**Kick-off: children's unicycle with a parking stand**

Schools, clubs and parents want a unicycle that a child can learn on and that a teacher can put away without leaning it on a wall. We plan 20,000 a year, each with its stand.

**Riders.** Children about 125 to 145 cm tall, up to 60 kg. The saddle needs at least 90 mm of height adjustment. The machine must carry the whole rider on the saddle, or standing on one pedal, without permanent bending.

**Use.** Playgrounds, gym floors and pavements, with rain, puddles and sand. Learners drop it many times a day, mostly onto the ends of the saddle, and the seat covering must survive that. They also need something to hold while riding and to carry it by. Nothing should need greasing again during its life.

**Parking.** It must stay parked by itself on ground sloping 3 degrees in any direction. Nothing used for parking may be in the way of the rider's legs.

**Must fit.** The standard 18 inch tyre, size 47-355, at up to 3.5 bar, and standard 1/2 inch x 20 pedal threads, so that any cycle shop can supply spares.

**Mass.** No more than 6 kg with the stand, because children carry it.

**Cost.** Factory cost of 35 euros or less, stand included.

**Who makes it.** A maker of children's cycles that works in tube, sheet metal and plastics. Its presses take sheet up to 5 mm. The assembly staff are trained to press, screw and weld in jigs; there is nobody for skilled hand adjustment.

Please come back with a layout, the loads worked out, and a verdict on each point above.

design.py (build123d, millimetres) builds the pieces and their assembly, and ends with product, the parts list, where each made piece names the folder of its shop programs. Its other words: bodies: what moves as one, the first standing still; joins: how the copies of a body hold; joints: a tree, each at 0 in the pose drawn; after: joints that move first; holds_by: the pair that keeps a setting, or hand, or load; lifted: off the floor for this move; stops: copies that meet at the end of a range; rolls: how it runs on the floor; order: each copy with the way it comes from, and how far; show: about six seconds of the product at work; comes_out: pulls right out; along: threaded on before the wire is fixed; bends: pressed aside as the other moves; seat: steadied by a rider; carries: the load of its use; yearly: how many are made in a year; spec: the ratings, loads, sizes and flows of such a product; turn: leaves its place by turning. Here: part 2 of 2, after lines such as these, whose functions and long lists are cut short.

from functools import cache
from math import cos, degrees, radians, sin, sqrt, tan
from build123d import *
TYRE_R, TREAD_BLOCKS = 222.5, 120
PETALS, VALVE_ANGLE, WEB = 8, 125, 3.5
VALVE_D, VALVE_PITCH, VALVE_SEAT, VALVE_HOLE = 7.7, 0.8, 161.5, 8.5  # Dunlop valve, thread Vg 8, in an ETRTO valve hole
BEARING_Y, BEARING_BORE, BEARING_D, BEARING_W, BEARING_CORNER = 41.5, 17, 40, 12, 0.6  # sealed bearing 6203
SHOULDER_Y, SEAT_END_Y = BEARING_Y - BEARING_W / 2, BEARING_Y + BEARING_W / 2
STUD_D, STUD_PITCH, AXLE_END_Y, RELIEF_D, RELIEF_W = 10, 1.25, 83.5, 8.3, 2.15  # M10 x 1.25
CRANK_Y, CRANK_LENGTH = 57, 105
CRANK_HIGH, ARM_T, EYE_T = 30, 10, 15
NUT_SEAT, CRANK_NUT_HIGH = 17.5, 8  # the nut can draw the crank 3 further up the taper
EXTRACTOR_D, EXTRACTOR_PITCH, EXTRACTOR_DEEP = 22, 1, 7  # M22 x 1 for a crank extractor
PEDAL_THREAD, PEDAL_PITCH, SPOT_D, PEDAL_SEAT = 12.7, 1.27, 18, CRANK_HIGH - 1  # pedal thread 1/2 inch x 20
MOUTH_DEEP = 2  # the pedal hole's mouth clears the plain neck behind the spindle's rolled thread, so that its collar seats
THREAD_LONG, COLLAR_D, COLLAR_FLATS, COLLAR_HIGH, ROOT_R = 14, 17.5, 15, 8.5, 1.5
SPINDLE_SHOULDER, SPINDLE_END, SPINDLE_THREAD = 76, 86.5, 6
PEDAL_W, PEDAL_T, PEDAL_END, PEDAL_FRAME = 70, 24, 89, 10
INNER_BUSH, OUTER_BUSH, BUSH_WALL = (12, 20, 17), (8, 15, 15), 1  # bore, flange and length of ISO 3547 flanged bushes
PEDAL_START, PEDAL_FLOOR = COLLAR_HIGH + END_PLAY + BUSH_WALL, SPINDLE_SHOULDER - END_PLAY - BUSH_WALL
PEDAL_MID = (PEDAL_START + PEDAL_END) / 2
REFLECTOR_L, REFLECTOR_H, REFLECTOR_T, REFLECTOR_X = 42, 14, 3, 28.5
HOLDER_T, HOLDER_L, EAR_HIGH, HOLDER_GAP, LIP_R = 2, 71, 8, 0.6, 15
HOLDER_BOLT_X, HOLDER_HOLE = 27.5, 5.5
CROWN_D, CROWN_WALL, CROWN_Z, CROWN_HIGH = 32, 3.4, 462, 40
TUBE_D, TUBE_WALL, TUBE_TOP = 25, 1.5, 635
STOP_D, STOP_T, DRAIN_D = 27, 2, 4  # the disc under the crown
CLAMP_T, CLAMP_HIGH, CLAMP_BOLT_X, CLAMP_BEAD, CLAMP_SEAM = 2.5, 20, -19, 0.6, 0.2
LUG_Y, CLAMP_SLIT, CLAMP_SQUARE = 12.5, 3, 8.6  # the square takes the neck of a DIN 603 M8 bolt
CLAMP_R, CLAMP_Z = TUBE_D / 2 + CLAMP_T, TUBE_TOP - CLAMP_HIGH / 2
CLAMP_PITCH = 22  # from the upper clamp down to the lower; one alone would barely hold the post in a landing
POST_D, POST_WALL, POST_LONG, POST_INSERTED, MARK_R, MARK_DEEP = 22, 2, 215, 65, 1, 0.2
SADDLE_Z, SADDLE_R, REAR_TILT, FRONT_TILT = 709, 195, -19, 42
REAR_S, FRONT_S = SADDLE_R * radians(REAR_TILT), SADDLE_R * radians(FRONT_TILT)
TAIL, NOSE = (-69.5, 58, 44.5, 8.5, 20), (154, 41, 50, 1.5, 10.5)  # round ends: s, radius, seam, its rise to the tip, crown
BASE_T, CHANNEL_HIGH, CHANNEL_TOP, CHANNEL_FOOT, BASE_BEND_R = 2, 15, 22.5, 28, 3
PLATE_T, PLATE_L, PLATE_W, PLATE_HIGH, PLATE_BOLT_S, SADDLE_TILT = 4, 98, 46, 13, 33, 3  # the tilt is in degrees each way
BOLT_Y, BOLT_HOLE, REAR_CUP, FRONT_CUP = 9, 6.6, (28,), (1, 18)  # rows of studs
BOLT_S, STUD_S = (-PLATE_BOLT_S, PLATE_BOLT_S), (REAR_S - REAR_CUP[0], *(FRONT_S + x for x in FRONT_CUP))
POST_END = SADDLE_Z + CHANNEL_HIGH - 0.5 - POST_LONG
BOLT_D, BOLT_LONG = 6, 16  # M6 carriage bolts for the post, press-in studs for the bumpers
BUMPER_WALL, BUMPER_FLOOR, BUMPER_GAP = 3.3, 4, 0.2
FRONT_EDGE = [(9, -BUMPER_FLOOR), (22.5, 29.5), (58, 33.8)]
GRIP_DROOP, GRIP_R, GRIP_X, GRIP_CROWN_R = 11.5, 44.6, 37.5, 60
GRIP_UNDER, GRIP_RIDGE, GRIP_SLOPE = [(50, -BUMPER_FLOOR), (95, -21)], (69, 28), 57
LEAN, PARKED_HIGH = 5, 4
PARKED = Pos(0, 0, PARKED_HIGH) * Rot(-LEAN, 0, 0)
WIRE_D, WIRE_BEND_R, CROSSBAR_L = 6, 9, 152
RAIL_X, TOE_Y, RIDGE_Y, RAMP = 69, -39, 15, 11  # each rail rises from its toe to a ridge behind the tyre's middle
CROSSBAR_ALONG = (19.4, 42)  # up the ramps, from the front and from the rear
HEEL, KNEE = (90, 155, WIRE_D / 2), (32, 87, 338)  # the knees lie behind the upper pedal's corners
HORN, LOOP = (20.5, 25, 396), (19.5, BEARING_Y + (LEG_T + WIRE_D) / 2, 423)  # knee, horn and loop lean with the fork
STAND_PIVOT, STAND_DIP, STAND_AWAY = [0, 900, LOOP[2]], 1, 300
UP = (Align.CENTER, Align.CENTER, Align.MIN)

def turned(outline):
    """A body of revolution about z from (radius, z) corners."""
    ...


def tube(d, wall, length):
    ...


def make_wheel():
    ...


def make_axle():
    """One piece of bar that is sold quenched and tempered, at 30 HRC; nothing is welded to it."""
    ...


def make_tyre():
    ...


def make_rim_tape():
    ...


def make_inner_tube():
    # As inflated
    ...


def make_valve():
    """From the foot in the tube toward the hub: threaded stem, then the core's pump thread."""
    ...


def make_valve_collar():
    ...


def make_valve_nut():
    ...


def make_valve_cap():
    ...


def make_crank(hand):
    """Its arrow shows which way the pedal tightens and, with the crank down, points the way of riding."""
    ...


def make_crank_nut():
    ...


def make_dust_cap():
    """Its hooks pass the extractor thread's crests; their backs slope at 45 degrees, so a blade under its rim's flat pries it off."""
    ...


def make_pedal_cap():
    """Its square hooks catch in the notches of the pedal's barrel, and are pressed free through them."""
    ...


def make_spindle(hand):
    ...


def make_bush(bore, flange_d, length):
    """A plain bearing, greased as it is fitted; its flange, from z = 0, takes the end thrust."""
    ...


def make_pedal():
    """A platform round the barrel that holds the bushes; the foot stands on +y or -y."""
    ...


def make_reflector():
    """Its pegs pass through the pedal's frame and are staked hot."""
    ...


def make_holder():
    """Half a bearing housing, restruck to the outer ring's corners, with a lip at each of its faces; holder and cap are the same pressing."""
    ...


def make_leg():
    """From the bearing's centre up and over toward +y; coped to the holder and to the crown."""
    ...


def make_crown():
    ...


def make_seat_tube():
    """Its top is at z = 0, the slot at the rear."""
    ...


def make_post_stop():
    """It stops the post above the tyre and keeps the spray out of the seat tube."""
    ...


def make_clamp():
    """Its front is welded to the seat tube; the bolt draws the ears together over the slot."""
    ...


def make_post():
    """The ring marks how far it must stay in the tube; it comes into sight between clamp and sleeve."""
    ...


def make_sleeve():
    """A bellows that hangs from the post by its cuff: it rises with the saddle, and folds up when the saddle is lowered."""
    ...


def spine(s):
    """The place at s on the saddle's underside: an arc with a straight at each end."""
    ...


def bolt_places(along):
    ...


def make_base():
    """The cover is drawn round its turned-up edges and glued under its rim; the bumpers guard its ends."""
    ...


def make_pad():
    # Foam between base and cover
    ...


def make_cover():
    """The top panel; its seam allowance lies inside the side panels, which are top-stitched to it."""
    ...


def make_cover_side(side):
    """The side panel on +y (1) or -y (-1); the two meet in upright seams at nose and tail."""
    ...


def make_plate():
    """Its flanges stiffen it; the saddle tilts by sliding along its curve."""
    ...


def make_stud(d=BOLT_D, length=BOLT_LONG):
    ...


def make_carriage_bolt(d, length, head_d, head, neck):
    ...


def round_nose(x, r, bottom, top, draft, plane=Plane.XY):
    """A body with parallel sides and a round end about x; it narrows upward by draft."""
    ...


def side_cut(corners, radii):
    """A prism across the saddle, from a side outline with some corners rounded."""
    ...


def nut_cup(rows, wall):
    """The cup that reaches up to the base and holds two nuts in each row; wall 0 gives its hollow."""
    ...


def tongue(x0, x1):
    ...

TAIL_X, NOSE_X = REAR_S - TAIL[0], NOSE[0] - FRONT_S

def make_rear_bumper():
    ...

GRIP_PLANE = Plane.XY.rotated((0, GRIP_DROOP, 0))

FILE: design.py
def grip_deck(inset):
    """What lies under the grip's crowned, falling top, less inset."""
    with BuildPart() as deck:
        with BuildSketch(Pos(GRIP_RIDGE[0], 0, GRIP_RIDGE[1]) * Rot(0, GRIP_SLOPE, 0) * Pos(0, 0, -GRIP_CROWN_R) * Location(Plane.YZ)):
            Circle(GRIP_CROWN_R - inset)
            Rectangle(2 * (GRIP_CROWN_R - inset), 150, align=(Align.CENTER, Align.MAX))
        extrude(amount=150, both=True)
    return deck.part

def finger_room(grow=0):
    with BuildPart() as room:
        add(round_nose(GRIP_X - 0.7, GRIP_R - 2.4 + grow, -22, 40, 0.7))
        add(grip_deck(BUMPER_WALL - grow), mode=Mode.INTERSECT)
        add(round_nose(NOSE_X, NOSE[1] + BUMPER_GAP + 2 - grow, -23, 41, -0.7), mode=Mode.SUBTRACT)
        split(bisect_by=Plane.XY.offset(GRIP_RIDGE[1] - BUMPER_WALL + grow), keep=Keep.BOTTOM)
        split(bisect_by=Plane.YZ.offset(28.5 - grow).rotated((0, 1, 0)))
    return room.part


@cache
def make_front_bumper():
    """A cup round the saddle's nose, and ahead of it a hood that the fingers reach into from below."""
    with BuildPart() as bumper:
        add(round_nose(GRIP_X, GRIP_R + 0.4, -20, 80, 0.7, GRIP_PLANE))
        add(grip_deck(0), mode=Mode.INTERSECT)
        fillet(bumper.edges().filter_by(GeomType.BSPLINE), 3)
        split(bisect_by=Plane.XY.offset(GRIP_RIDGE[1]), keep=Keep.BOTTOM)
        add(round_nose(NOSE_X, NOSE[1] + BUMPER_GAP + 2.6, GRIP_RIDGE[1] - 2, 40, 1))
        add(side_cut([*FRONT_EDGE, (95, FRONT_EDGE[-1][1]), *GRIP_UNDER[::-1]], [(FRONT_EDGE[1], 14), (GRIP_UNDER[0], 25)]),
            mode=Mode.INTERSECT)
        add([finger_room(), round_nose(NOSE_X, NOSE[1] + BUMPER_GAP, 0, 46, -0.6)], mode=Mode.SUBTRACT)
        add([tongue(6, 16), nut_cup(FRONT_CUP, 2.4)])
        add(nut_cup(FRONT_CUP, 0), mode=Mode.SUBTRACT)
    return bumper.part


# ---- Stand

def parked(x, y, z):
    """Where a point of the upright unicycle lies when it leans in the stand."""
    return list((PARKED * Pos(x, y, z)).position)


RIDGE = (RAIL_X, RIDGE_Y, WIRE_D / 2 + (RIDGE_Y - TOE_Y) * tan(radians(RAMP)))
RAMP_FEET = [(RAIL_X, y, WIRE_D / 2) for y in (TOE_Y, 2 * RIDGE_Y - TOE_Y)]
STAND_HALF = [RAMP_FEET[0], RIDGE, RAMP_FEET[1], HEEL, *(tuple(parked(*point)) for point in (KNEE, HORN, LOOP))]
STAND_PATH = STAND_HALF + [(-x, y, z) for x, y, z in reversed(STAND_HALF)]
CROSSBARS = [Pos(0, y, z) * Rot(way * RAMP, 0, 0) * Pos(0, way * along, WIRE_D)
             for (_, y, z), way, along in zip(RAMP_FEET, (1, -1), CROSSBAR_ALONG)]


def make_stand():
    with BuildPart() as stand:
        with BuildLine() as path:
            FilletPolyline(*STAND_PATH, radius=WIRE_BEND_R)
        with BuildSketch(Plane(STAND_PATH[0], z_dir=Vector(STAND_PATH[1]) - Vector(STAND_PATH[0]))):
            Circle(WIRE_D / 2)
        sweep(path=path.wire())
    return stand.part


def make_crossbar():
    with BuildPart() as bar:
        Cylinder(WIRE_D / 2, CROSSBAR_L, rotation=(0, 90, 0))
        chamfer(bar.edges().filter_by(GeomType.CIRCLE), 0.5)
    return bar.part


# ---- Standard parts

def ring(bore, outside, high):
    return tube(outside, (outside - bore) / 2, high)


def make_outer_ring():
    with BuildPart() as outer:
        add(ring(24.6, BEARING_D, BEARING_W))
        fillet(outer.edges().filter_by(GeomType.CIRCLE).group_by(SortBy.RADIUS)[-1], BEARING_CORNER)
    return outer.part


def hexagon(flats, high):
    with BuildPart() as body:
        with BuildSketch():
            RegularPolygon(flats / 2, 6, major_radius=False)
        extrude(amount=high)
        add(turned([(0, 0), (flats / 2, 0), (0.6 * flats, 0.08 * flats), (0.6 * flats, high - 0.08 * flats), (flats / 2, high), (0, high)]),
            mode=Mode.INTERSECT)
    return body.part


def make_bolt(d, length, flats, head):
    with BuildPart() as bolt:
        add(hexagon(flats, head))
        add(turned([(0, 0), (d / 2, 0), (d / 2, 0.1 * d - length), (0.4 * d, -length), (0, -length)]))
    return bolt.part


def make_nut(d, flats, high, collar=0):
    with BuildPart() as nut:
        add(hexagon(flats, high))
        if collar:
            with Locations((0, 0, high)):
                Cone(0.47 * flats, 0.4 * flats, collar, align=UP)
        Hole(d / 2)
    return nut.part


if __name__ == "__main__":
    flip = Rot(180, 0, 0)
    axle_centre = PARKED * Pos(0, 0, TYRE_R)
    hub = axle_centre * Rot(90, 0, 0)
    wheel = hub * Rot(0, 0, VALVE_ANGLE)
    valve = wheel * Pos(VALVE_SEAT, 0, 0) * Rot(0, -90, 0)
    sides = [hub * Rot(0, 0, -90), hub * flip * Rot(0, 0, -90)]  # right, left
    cranks = [side * Pos(0, 0, CRANK_Y) for side in sides]
    pedals = [crank * Pos(CRANK_LENGTH, 0, PEDAL_SEAT) * Rot(0, 0, 90) for crank in cranks]
    legs = [axle_centre * Rot(0, 0, a) * Pos(0, -BEARING_Y, 0) for a in (0, 180)]
    ears = [leg * Pos(x, 0, 0) for leg in legs for x in (-HOLDER_BOLT_X, HOLDER_BOLT_X)]
    clamps = [PARKED * Pos(0, 0, z) for z in (CLAMP_Z, CLAMP_Z - CLAMP_PITCH)]
    clamp_bolts = [clamp * Pos(CLAMP_BOLT_X, 0, 0) * Rot(90, 0, 0) for clamp in clamps]
    saddle = PARKED * Pos(0, 0, SADDLE_Z)
    post_bolts, bumper_studs = ([saddle * place for place in bolt_places(along)] for along in (BOLT_S, STUD_S))

    holder, leg, reflector = make_holder(), make_leg(), make_reflector()
    washer5, washer6, washer8 = ring(5.3, 10, 1), ring(6.4, 12, 1.6), ring(8.4, 16, 1.6)
    lock_nut5, lock_nut6 = make_nut(5, 8, 4.7, 1.5), make_nut(6, 10, 5.2, 1.8)
    bolt5, carriage_bolt = make_bolt(5, 30, 8, 3.5), make_carriage_bolt(BOLT_D, BOLT_LONG, 16, 3.3, 4)
    pockets = [pedal * Rot(0, 0, a) * Location(Plane.YZ.offset(REFLECTOR_X)) * Pos(0, PEDAL_MID) for pedal in pedals for a in (0, 180)]

    assembly = Compound(children=[
        PARKED * Pos(0, 0, TUBE_TOP) * make_seat_tube(),  # Seat tube-1
        PARKED * Pos(0, 0, CROWN_Z) * make_crown(),  # Crown-1
        PARKED * Pos(0, 0, CROWN_Z - STOP_T) * make_post_stop(),  # Post stop-1
        *[place * leg for place in legs],  # Leg
        *[place * holder for place in legs],  # Bearing holder
        *[place * flip * holder for place in legs],  # Bearing cap
        *[ear * Pos(0, 0, EAR_HIGH) * washer5 for ear in ears],  # Holder washer
        *[ear * Pos(0, 0, EAR_HIGH + 1) * bolt5 for ear in ears],  # Holder bolt
        *[ear * flip * Pos(0, 0, EAR_HIGH) * lock_nut5 for ear in ears],  # Holder nut
        *[side * Pos(0, 0, SHOULDER_Y) * ring(BEARING_BORE, 24.4, BEARING_W) for side in sides],  # Bearing inner ring
        *[side * Pos(0, 0, SHOULDER_Y) * make_outer_ring() for side in sides],  # Bearing outer ring
        hub * make_axle(),  # Axle-1
        wheel * make_wheel(),  # Wheel-1
        wheel * make_rim_tape(),  # Rim tape-1
        wheel * make_tyre(),  # Tyre-1
        wheel * make_inner_tube(),  # Inner tube-1
        valve * make_valve(),  # Valve-1
        valve * make_valve_nut(),  # Valve nut-1
        valve * Pos(0, 0, 13) * make_valve_collar(),  # Valve collar-1
        valve * Pos(0, 0, 19.5) * make_valve_cap(),  # Valve cap-1
        cranks[0] * make_crank(1),  # Right crank-1
        cranks[1] * make_crank(-1),  # Left crank-1
        *[place * Pos(0, 0, NUT_SEAT) * make_crank_nut() for place in cranks],  # Crank nut
        *[place * Pos(0, 0, CRANK_HIGH) * make_dust_cap() for place in cranks],  # Dust cap
        pedals[0] * make_spindle(1),  # Right spindle-1
        pedals[1] * make_spindle(-1),  # Left spindle-1
        *[place * make_pedal() for place in pedals],  # Pedal
        *[place * Pos(0, 0, PEDAL_START - BUSH_WALL) * make_bush(*INNER_BUSH) for place in pedals],  # Inner bush
        *[place * Pos(0, 0, PEDAL_FLOOR + BUSH_WALL) * flip * make_bush(*OUTER_BUSH) for place in pedals],  # Outer bush
        *[place * Pos(0, 0, SPINDLE_SHOULDER) * washer6 for place in pedals],  # Pedal washer
        *[place * Pos(0, 0, SPINDLE_SHOULDER + 1.6) * lock_nut6 for place in pedals],  # Pedal nut
        *[place * Pos(0, 0, PEDAL_END) * make_pedal_cap() for place in pedals],  # Pedal cap
        *[place * reflector for place in pockets],  # Reflector
        *[place * make_clamp() for clamp in clamps for place in (clamp, clamp * flip)],  # Seat clamp
        *[place * flip * Pos(0, 0, LUG_Y) * make_carriage_bolt(8, 40, 20, 4.4, 5) for place in clamp_bolts],  # Clamp bolt
        *[place * Pos(0, 0, LUG_Y) * washer8 for place in clamp_bolts],  # Clamp washer
        *[place * Pos(0, 0, LUG_Y + 1.6) * make_nut(8, 13, 6.8, 2.4) for place in clamp_bolts],  # Clamp nut
        PARKED * Pos(0, 0, TUBE_TOP) * make_sleeve(),  # Sleeve-1
        PARKED * Pos(0, 0, POST_END) * make_post(),  # Seat post-1
        saddle * make_plate(),  # Post plate-1
        saddle * make_base(),  # Saddle base-1
        saddle * make_pad(),  # Pad-1
        saddle * make_cover(),  # Saddle cover-1
        saddle * make_cover_side(-1),  # Right cover side-1
        saddle * make_cover_side(1),  # Left cover side-1
        saddle * spine(REAR_S) * Rot(0, 0, 180) * make_rear_bumper(),  # Rear bumper-1
        saddle * spine(FRONT_S) * make_front_bumper(),  # Front bumper-1
        *[place * Pos(0, 0, BASE_T + 0.1) * carriage_bolt for place in post_bolts],  # Saddle bolt
        *[place * Pos(0, 0, BASE_T) * flip * make_stud() for place in bumper_studs],  # Bumper stud
        *[place * flip * Pos(0, 0, PLATE_T) * washer6 for place in post_bolts + bumper_studs],  # Saddle washer
        *[place * flip * Pos(0, 0, PLATE_T + 1.6) * lock_nut6 for place in post_bolts + bumper_studs],  # Saddle nut
        make_stand(),  # Stand-1
        *[place * make_crossbar() for place in CROSSBARS],  # Crossbar
    ])


def copies(name, count):
    return [f"{name}-{k + 1}" for k in range(count)]


def made(folder, material, finish, **more):
    return {"folder": folder, "material": material, "finish": finish, **more}


def plated(name):
    return {"bought": name, "finish": "zinc steel"}

def thread(male, d, pitch, z0, z1, x=0):
    return {"male": male, "d": d, "pitch": pitch, "from": [x, 0, z0], "to": [x, 0, z1]}


def put(*names, way=None, travel=None, **more):
    return {"put": list(names), **({"from": way, "travel": travel} if way else {}), **more}

def leaning(x, y, z):
    """A direction of the upright unicycle, as it leans in the stand."""
    return list(Vector(x, y, z).rotate(Axis.X, -LEAN))


def pedal_steps(k, spindle, out, inward):
    body = [put(f"Pedal-{k}"), put(f"Inner bush-{k}", way=inward, travel=20), put(f"Outer bush-{k}", way=out, travel=40),
            put(f"Reflector-{2 * k - 1}", way=[1, 0, 0], travel=15), put(f"Reflector-{2 * k}", way=[-1, 0, 0], travel=15)]
    return [*body, put(spindle, way=inward, travel=90), put(f"Pedal washer-{k}", way=out, travel=20),
            put(f"Pedal nut-{k}", way=out, travel=20), put(f"Pedal cap-{k}", way=out, travel=15)]


def under_saddle(row):
    return leaning(*spine((BOLT_S + STUD_S)[row]).z_axis.direction * -1)


PINK, BLACK, VINYL, S235, DC01 = "#f2457a plastic", "black paint", "#262626 plastic", "mild steel S235", "steel DC01"
RIGHT, LEFT, ABOVE, BELOW = leaning(0, -1, 0), leaning(0, 1, 0), leaning(0, 0, 1), leaning(0, 0, -1)
RIDER = 600  # newtons
SADDLE_PINS = copies("Saddle bolt", 4) + copies("Bumper stud", 6)
COVER_SIDES = ["Right cover side-1", "Left cover side-1"]
VALVE_IN = leaning(-cos(radians(VALVE_ANGLE)), 0, -sin(radians(VALVE_ANGLE)))
# The pedal threads of the left crank and spindle are cut left-handed; this list has no word for the hand
CRANK_THREADS = [thread(False, PEDAL_THREAD, PEDAL_PITCH, CRANK_HIGH - EYE_T, PEDAL_SEAT - MOUTH_DEEP, CRANK_LENGTH),
                 thread(False, EXTRACTOR_D, EXTRACTOR_PITCH, CRANK_HIGH - EXTRACTOR_DEEP, CRANK_HIGH)]
SPINDLE_THREADS = [thread(True, PEDAL_THREAD, PEDAL_PITCH, -THREAD_LONG, -PEDAL_PITCH),
                   thread(True, SPINDLE_THREAD, 1, SPINDLE_SHOULDER + 1, SPINDLE_END)]

product = {
    "name": "Children's unicycle with stand",
    "yearly": 20000,
    "pieces": {
        "Seat tube": made("seat_tube", S235, BLACK),
        "Crown": made("crown", S235, BLACK),
        "Post stop": made("post_stop", DC01, BLACK),
        "Leg": made("leg", S235, BLACK),
        "Bearing holder": made("holder", DC01, BLACK),
        "Bearing cap": made("holder", DC01, BLACK),
        "Axle": made("axle", "alloy steel 42CrMo4", "zinc steel"),
        "Wheel": made("wheel", "PA6-GF30", PINK),
        "Right crank": made("right_crank", "steel C45", "chrome", threads=CRANK_THREADS),
        "Left crank": made("left_crank", "steel C45", "chrome", threads=CRANK_THREADS),
        "Dust cap": made("dust_cap", "PP", "#c4c8c6 plastic"),
        "Right spindle": made("right_spindle", "bolt steel 23MnB4", "zinc steel", threads=SPINDLE_THREADS),
        "Left spindle": made("left_spindle", "bolt steel 23MnB4", "zinc steel", threads=SPINDLE_THREADS),
        "Pedal": made("pedal", "PP", "black plastic"),
        "Pedal cap": made("pedal_cap", "PP", "black plastic"),
        "Reflector": made("reflector", "PC", "#f09a10 plastic", set=True),
        "Seat clamp": made("seat_clamp", S235, BLACK),
        "Sleeve": made("sleeve", "LDPE", "black plastic", flexible=True),
        "Seat post": made("seat_post", S235, "zinc steel"),
        "Post plate": made("post_plate", "structural steel S355", "zinc steel"),
        "Saddle base": made("saddle_base", DC01, "zinc steel"),
        "Pad": made("pad", "foam", "#d9cf9f plastic"),
        "Saddle cover": made("cover", "fabric", VINYL),  # the three panels are stretch vinyl on a knitted back
        "Right cover side": made("right_cover_side", "fabric", VINYL),
        "Left cover side": made("left_cover_side", "fabric", VINYL),
        "Rear bumper": made("rear_bumper", "PP", PINK),
        "Front bumper": made("front_bumper", "PP", PINK),
        "Stand": made("stand", S235, BLACK),
        "Crossbar": made("crossbar", S235, BLACK),
        "Tyre": {"bought": "tyre 47-355 (18 x 1.75), 3.5 bar", "material": "rubber", "finish": "black rubber", "grams": 480},
        "Rim tape": {"bought": "rim tape 22-355", "material": "rubber", "finish": "black rubber", "grams": 14},
        "Inner tube": {"bought": "inner tube 18 x 1.75", "material": "rubber", "finish": "black rubber", "grams": 110},
        "Valve": {"bought": "Dunlop valve Vg 8, as supplied in the inner tube", "material": "brass", "finish": "nickel", "grams": 8,
                  "threads": [thread(True, VALVE_D, VALVE_PITCH, -4, 18), thread(True, 5.2, 1.06, 19.5, 25)]},
        "Valve nut": {"bought": "rim nut Vg 8", "material": "brass", "finish": "nickel", "grams": 1,
                      "threads": [thread(False, VALVE_D, VALVE_PITCH, 0, 3)]},
        "Valve collar": {"bought": "top nut of the Dunlop valve, Vg 8", "material": "brass", "finish": "nickel", "grams": 1,
                         "threads": [thread(False, VALVE_D, VALVE_PITCH, 0, 5)]},
        "Valve cap": {"bought": "valve cap Vg 5", "material": "PP", "finish": "black plastic", "grams": 0.3,
                      "threads": [thread(False, 5.2, 1.06, 0, 6.5)]},
        "Bearing inner ring": {"bought": "BEARING 6203-2RS", "material": "steel", "grams": 16},
        "Bearing outer ring": {"bought": "BEARING 6203-2RS", "material": "steel", "grams": 49},
        "Holder bolt": plated("ISO4017 M5x30"),
        "Holder washer": plated("ISO7089 M5"),
        "Holder nut": plated("ISO7040 M5"),  # 1.5 Nm, so that the halves grip the outer ring; its nylon ring keeps the setting
        "Crank nut": {"bought": "serrated flange nut M10x1.25, 14 across flats", "material": "steel", "finish": "zinc steel", "grams": 8,
                      "threads": [thread(False, STUD_D, STUD_PITCH, 0, CRANK_NUT_HIGH)]},
        "Inner bush": {"bought": "flanged plain bush 12x14x17, greased", "material": "acetal (POM)", "finish": "black plastic", "grams": 1.2},
        "Outer bush": {"bought": "flanged plain bush 8x10x15, greased", "material": "acetal (POM)", "finish": "black plastic", "grams": 0.7},
        "Pedal washer": plated("ISO7089 M6"),
        "Pedal nut": plated("ISO7040 M6"),
        "Clamp bolt": {"bought": "carriage bolt DIN 603 M8x40", "material": "steel", "finish": "zinc steel", "grams": 20,
                       "threads": [thread(True, 8, 1.25, -40, -18)]},
        "Clamp washer": plated("ISO7089 M8"),
        "Clamp nut": plated("ISO7040 M8"),
        "Saddle bolt": {"bought": "carriage bolt DIN 603 M6x16", "material": "steel", "finish": "zinc steel", "grams": 7,
                        "threads": [thread(True, BOLT_D, 1, -BOLT_LONG, -4)]},
        "Bumper stud": plated("STUD M6x16"),
        "Saddle washer": plated("ISO7089 M6"),
        "Saddle nut": plated("ISO7040 M6"),  # on the bumpers only snug, 1 Nm; its nylon ring keeps the setting
    },
    "bodies": {
        "fork": ["Seat tube-1"],
        "wheel": ["Axle-1", "Wheel-1", "Rim tape-1", "Tyre-1", "Inner tube-1", "Valve-1", "Valve nut-1", "Valve collar-1",
                  "Valve cap-1", "Right crank-1", "Left crank-1", "Right spindle-1", "Left spindle-1",
                  *[c for name in ("Bearing inner ring", "Crank nut", "Dust cap", "Pedal washer", "Pedal nut") for c in copies(name, 2)]],
        "right pedal": ["Pedal-1", "Inner bush-1", "Outer bush-1", "Pedal cap-1", "Reflector-1", "Reflector-2"],
        "left pedal": ["Pedal-2", "Inner bush-2", "Outer bush-2", "Pedal cap-2", "Reflector-3", "Reflector-4"],
        "post": ["Seat post-1", "Post plate-1", "Sleeve-1"],
        "saddle": ["Saddle base-1", "Pad-1", "Saddle cover-1", *COVER_SIDES, "Rear bumper-1", "Front bumper-1",
                   *SADDLE_PINS, *copies("Saddle washer", 10), *copies("Saddle nut", 10)],
        "stand": ["Stand-1", "Crossbar-1", "Crossbar-2"],
    },
    "joins": [
        ["Crown-1", "Seat tube-1", "weld"], ["Post stop-1", "Crown-1", "weld"], ["Post plate-1", "Seat post-1", "weld"],  # MIG fillets
        *[[f"Leg-{k}", other, "weld"] for k in (1, 2) for other in ("Crown-1", f"Bearing holder-{k}")],
        *[[bar, "Stand-1", "weld"] for bar in copies("Crossbar", 2)],  # resistance welds at the crossings
        ["Wheel-1", "Axle-1", "overmould"],
        *[[inner, "Axle-1", "press"] for inner in copies("Bearing inner ring", 2)],
        ["Dust cap-1", "Right crank-1", "snap"], ["Dust cap-2", "Left crank-1", "snap"],
        *[[f"{bush}-{k}", f"Pedal-{k}", "press"] for bush in ("Inner bush", "Outer bush") for k in (1, 2)],
        *[[f"Pedal cap-{k}", f"Pedal-{k}", "snap"] for k in (1, 2)],
        *[[f"Reflector-{k}", f"Pedal-{(k + 1) // 2}", "stake"] for k in (1, 2, 3, 4)],
        ["Seat clamp-1", "Seat clamp-2", "weld"], ["Seat clamp-3", "Seat clamp-4", "weld"],
        *[[half, "Seat tube-1", "weld"] for half in copies("Seat clamp", 4)],
        ["Sleeve-1", "Seat post-1", "press"],
        ["Valve-1", "Inner tube-1", "glue"],  # vulcanised in, and bought as one with the tube
        *[[stud, "Saddle base-1", "press"] for stud in copies("Bumper stud", 6)],
        ["Pad-1", "Saddle base-1", "glue"], [*COVER_SIDES, "sew"],
        *[join for side in COVER_SIDES for join in ([side, "Saddle cover-1", "sew"], [side, "Saddle base-1", "glue"])],
    ],
    "joints": [
        {"name": "stand", "type": "turn-slide", "on": "fork", "moves": "stand", "at": STAND_PIVOT, "axis": [0, 1, 0], "about": [1, 0, 0],
         "range": {"slide": [0, STAND_AWAY], "turn": [0, STAND_DIP]}, "comes_out": True, "lifted": True, "holds_by": "hand",
         "after": {"left pedal": 90, "stand.turn": STAND_DIP}},
        {"name": "wheel", "type": "hinge", "on": "fork", "moves": "wheel", "at": parked(0, 0, TYRE_R), "axis": LEFT,
         "after": {"stand.slide": STAND_AWAY}},
        {"name": "right pedal", "type": "hinge", "on": "wheel", "moves": "right pedal",
         "at": parked(0, -CRANK_Y - PEDAL_SEAT - PEDAL_MID, TYRE_R - CRANK_LENGTH), "axis": LEFT},
        {"name": "left pedal", "type": "hinge", "on": "wheel", "moves": "left pedal",
         "at": parked(0, CRANK_Y + PEDAL_SEAT + PEDAL_MID, TYRE_R + CRANK_LENGTH), "axis": LEFT},
        # The post is ridden from its stop up to its mark, and then pulls right out; the clamps squeeze the slotted tube onto it
        {"name": "post", "type": "turn-slide", "on": "fork", "moves": "post", "at": parked(0, 0, TUBE_TOP), "axis": ABOVE,
         "range": {"slide": [CROWN_Z - POST_END, TUBE_TOP - POST_END + 2], "turn": [-180, 180]}, "comes_out": True,
         "holds_by": ["Seat tube-1", "Seat post-1"]},
        {"name": "tilt", "type": "hinge", "on": "post", "moves": "saddle", "at": parked(0, 0, SADDLE_Z + SADDLE_R), "axis": LEFT,
         "range": [-SADDLE_TILT, SADDLE_TILT], "holds_by": ["Saddle base-1", "Post plate-1"]},
    ],
    "stops": [{"joint": "post.slide", "at": CROWN_Z - POST_END, "between": ["Seat post-1", "Post stop-1"]},
              *[{"joint": "tilt", "at": at, "between": ["Saddle bolt-1", "Post plate-1"]} for at in (-SADDLE_TILT, SADDLE_TILT)]],
    "bends": [["Sleeve-1", other] for other in ("Seat tube-1", *copies("Seat clamp", 4))],
    "rolls": {"along": [1, 0, 0], "wheels": [["wheel", "Tyre-1"]], "driven_by": "wheel"},
    "seat": "Saddle cover-1",
    "carries": [{"on": ["Saddle cover-1"], "newtons": RIDER, "way": BELOW}],
    "spec": {"size": [2 * TYRE_R, None, 833], "grams": 5200, "loads": [{"on": "Pedal-1", "newtons": RIDER, "way": BELOW}]},
    "order": [
        put("Axle-1"), put("Wheel-1", way=RIGHT, travel=120),
        put("Rim tape-1", in_place="opened"),
        # The valve comes in the tube, and tube and tyre are levered over the rim
        put("Valve-1", way=[-v for v in VALVE_IN], travel=60), put("Inner tube-1", in_place="opened"), put("Tyre-1", in_place="opened"),
        *[put(part, way=VALVE_IN, travel=30) for part in ("Valve nut-1", "Valve collar-1", "Valve cap-1")],
        put("Bearing inner ring-1", "Bearing outer ring-1", way=RIGHT, travel=50),
        put("Bearing inner ring-2", "Bearing outer ring-2", way=LEFT, travel=50),
        {"group": "fork", "steps": [put("Seat tube-1"), put("Crown-1", way=BELOW, travel=50), put("Leg-1", way=RIGHT, travel=30),
                                    put("Leg-2", way=LEFT, travel=30), put(*copies("Bearing holder", 2), way=BELOW, travel=30),
                                    put("Seat clamp-1", "Seat clamp-3", way=LEFT, travel=20),
                                    put("Seat clamp-2", "Seat clamp-4", way=RIGHT, travel=20),
                                    put("Post stop-1", way=BELOW, travel=10)]},
        put("@fork", way=ABOVE, travel=260), put(*copies("Bearing cap", 2), way=BELOW, travel=40),
        put(*copies("Holder washer", 4), way=ABOVE, travel=20), put(*copies("Holder bolt", 4), way=ABOVE, travel=40),
        put(*copies("Holder nut", 4), way=BELOW, travel=20),
        put("Right crank-1", way=RIGHT, travel=40), put("Crank nut-1", way=RIGHT, travel=20), put("Dust cap-1", way=RIGHT, travel=15),
        put("Left crank-1", way=LEFT, travel=40), put("Crank nut-2", way=LEFT, travel=20), put("Dust cap-2", way=LEFT, travel=15),
        put(*copies("Clamp bolt", 2), way=LEFT, travel=45), put(*copies("Clamp washer", 2), way=RIGHT, travel=20),
        put(*copies("Clamp nut", 2), way=RIGHT, travel=20),
        {"group": "post", "steps": [put("Seat post-1"), put("Post plate-1", way=ABOVE, travel=20)]},
        {"group": "saddle", "steps": [
            put("Saddle base-1"),
            *[put(*SADDLE_PINS[2 * row:2 * row + 2], way=[-v for v in under_saddle(row)], travel=25) for row in range(5)],
            put("Pad-1", way=ABOVE, travel=60),
            # The three panels are sewn first, then pulled over pad and base as one
            put("Saddle cover-1", way=ABOVE, travel=130), put(COVER_SIDES[0], way=RIGHT, travel=70), put(COVER_SIDES[1], way=LEFT, travel=70),
            put("Rear bumper-1", way=under_saddle(2), travel=50), put("Front bumper-1", way=under_saddle(3), travel=50),
            put("@post", way=BELOW, travel=30),
            *[put(*copies(name, 10)[2 * row:2 * row + 2], way=under_saddle(row), travel=25) for row in range(5)
              for name in ("Saddle washer", "Saddle nut")],
            put("Sleeve-1", way=BELOW, travel=POST_LONG)]},
        put("@saddle", way=ABOVE, travel=140),
        {"group": "stand", "steps": [put("Stand-1"), put(*copies("Crossbar", 2), way=[0, 0, 1], travel=20)]},
        put("@stand", path=[[0, 7, -16], [0, STAND_AWAY, 0]]),
        {"group": "right pedal", "steps": pedal_steps(1, "Right spindle-1", RIGHT, LEFT)}, put("@right pedal", way=RIGHT, travel=20),
        {"group": "left pedal", "steps": pedal_steps(2, "Left spindle-1", LEFT, RIGHT)}, put("@left pedal", way=LEFT, travel=20),
    ],
    "show": [
        {"move": {"left pedal": 90}, "seconds": 0.3}, {"move": {"stand.turn": STAND_DIP}, "seconds": 0.6},
        {"move": {"stand.slide": STAND_AWAY}, "seconds": 0.5}, {"move": {"stand.turn": 0, "left pedal": 0}, "seconds": 0.5},
        {"move": {"post.slide": 50, "tilt": SADDLE_TILT}, "seconds": 0.8},
        {"move": {"wheel": 360, "right pedal": -360, "left pedal": -360}, "seconds": 4, "steady": True},
    ],
}
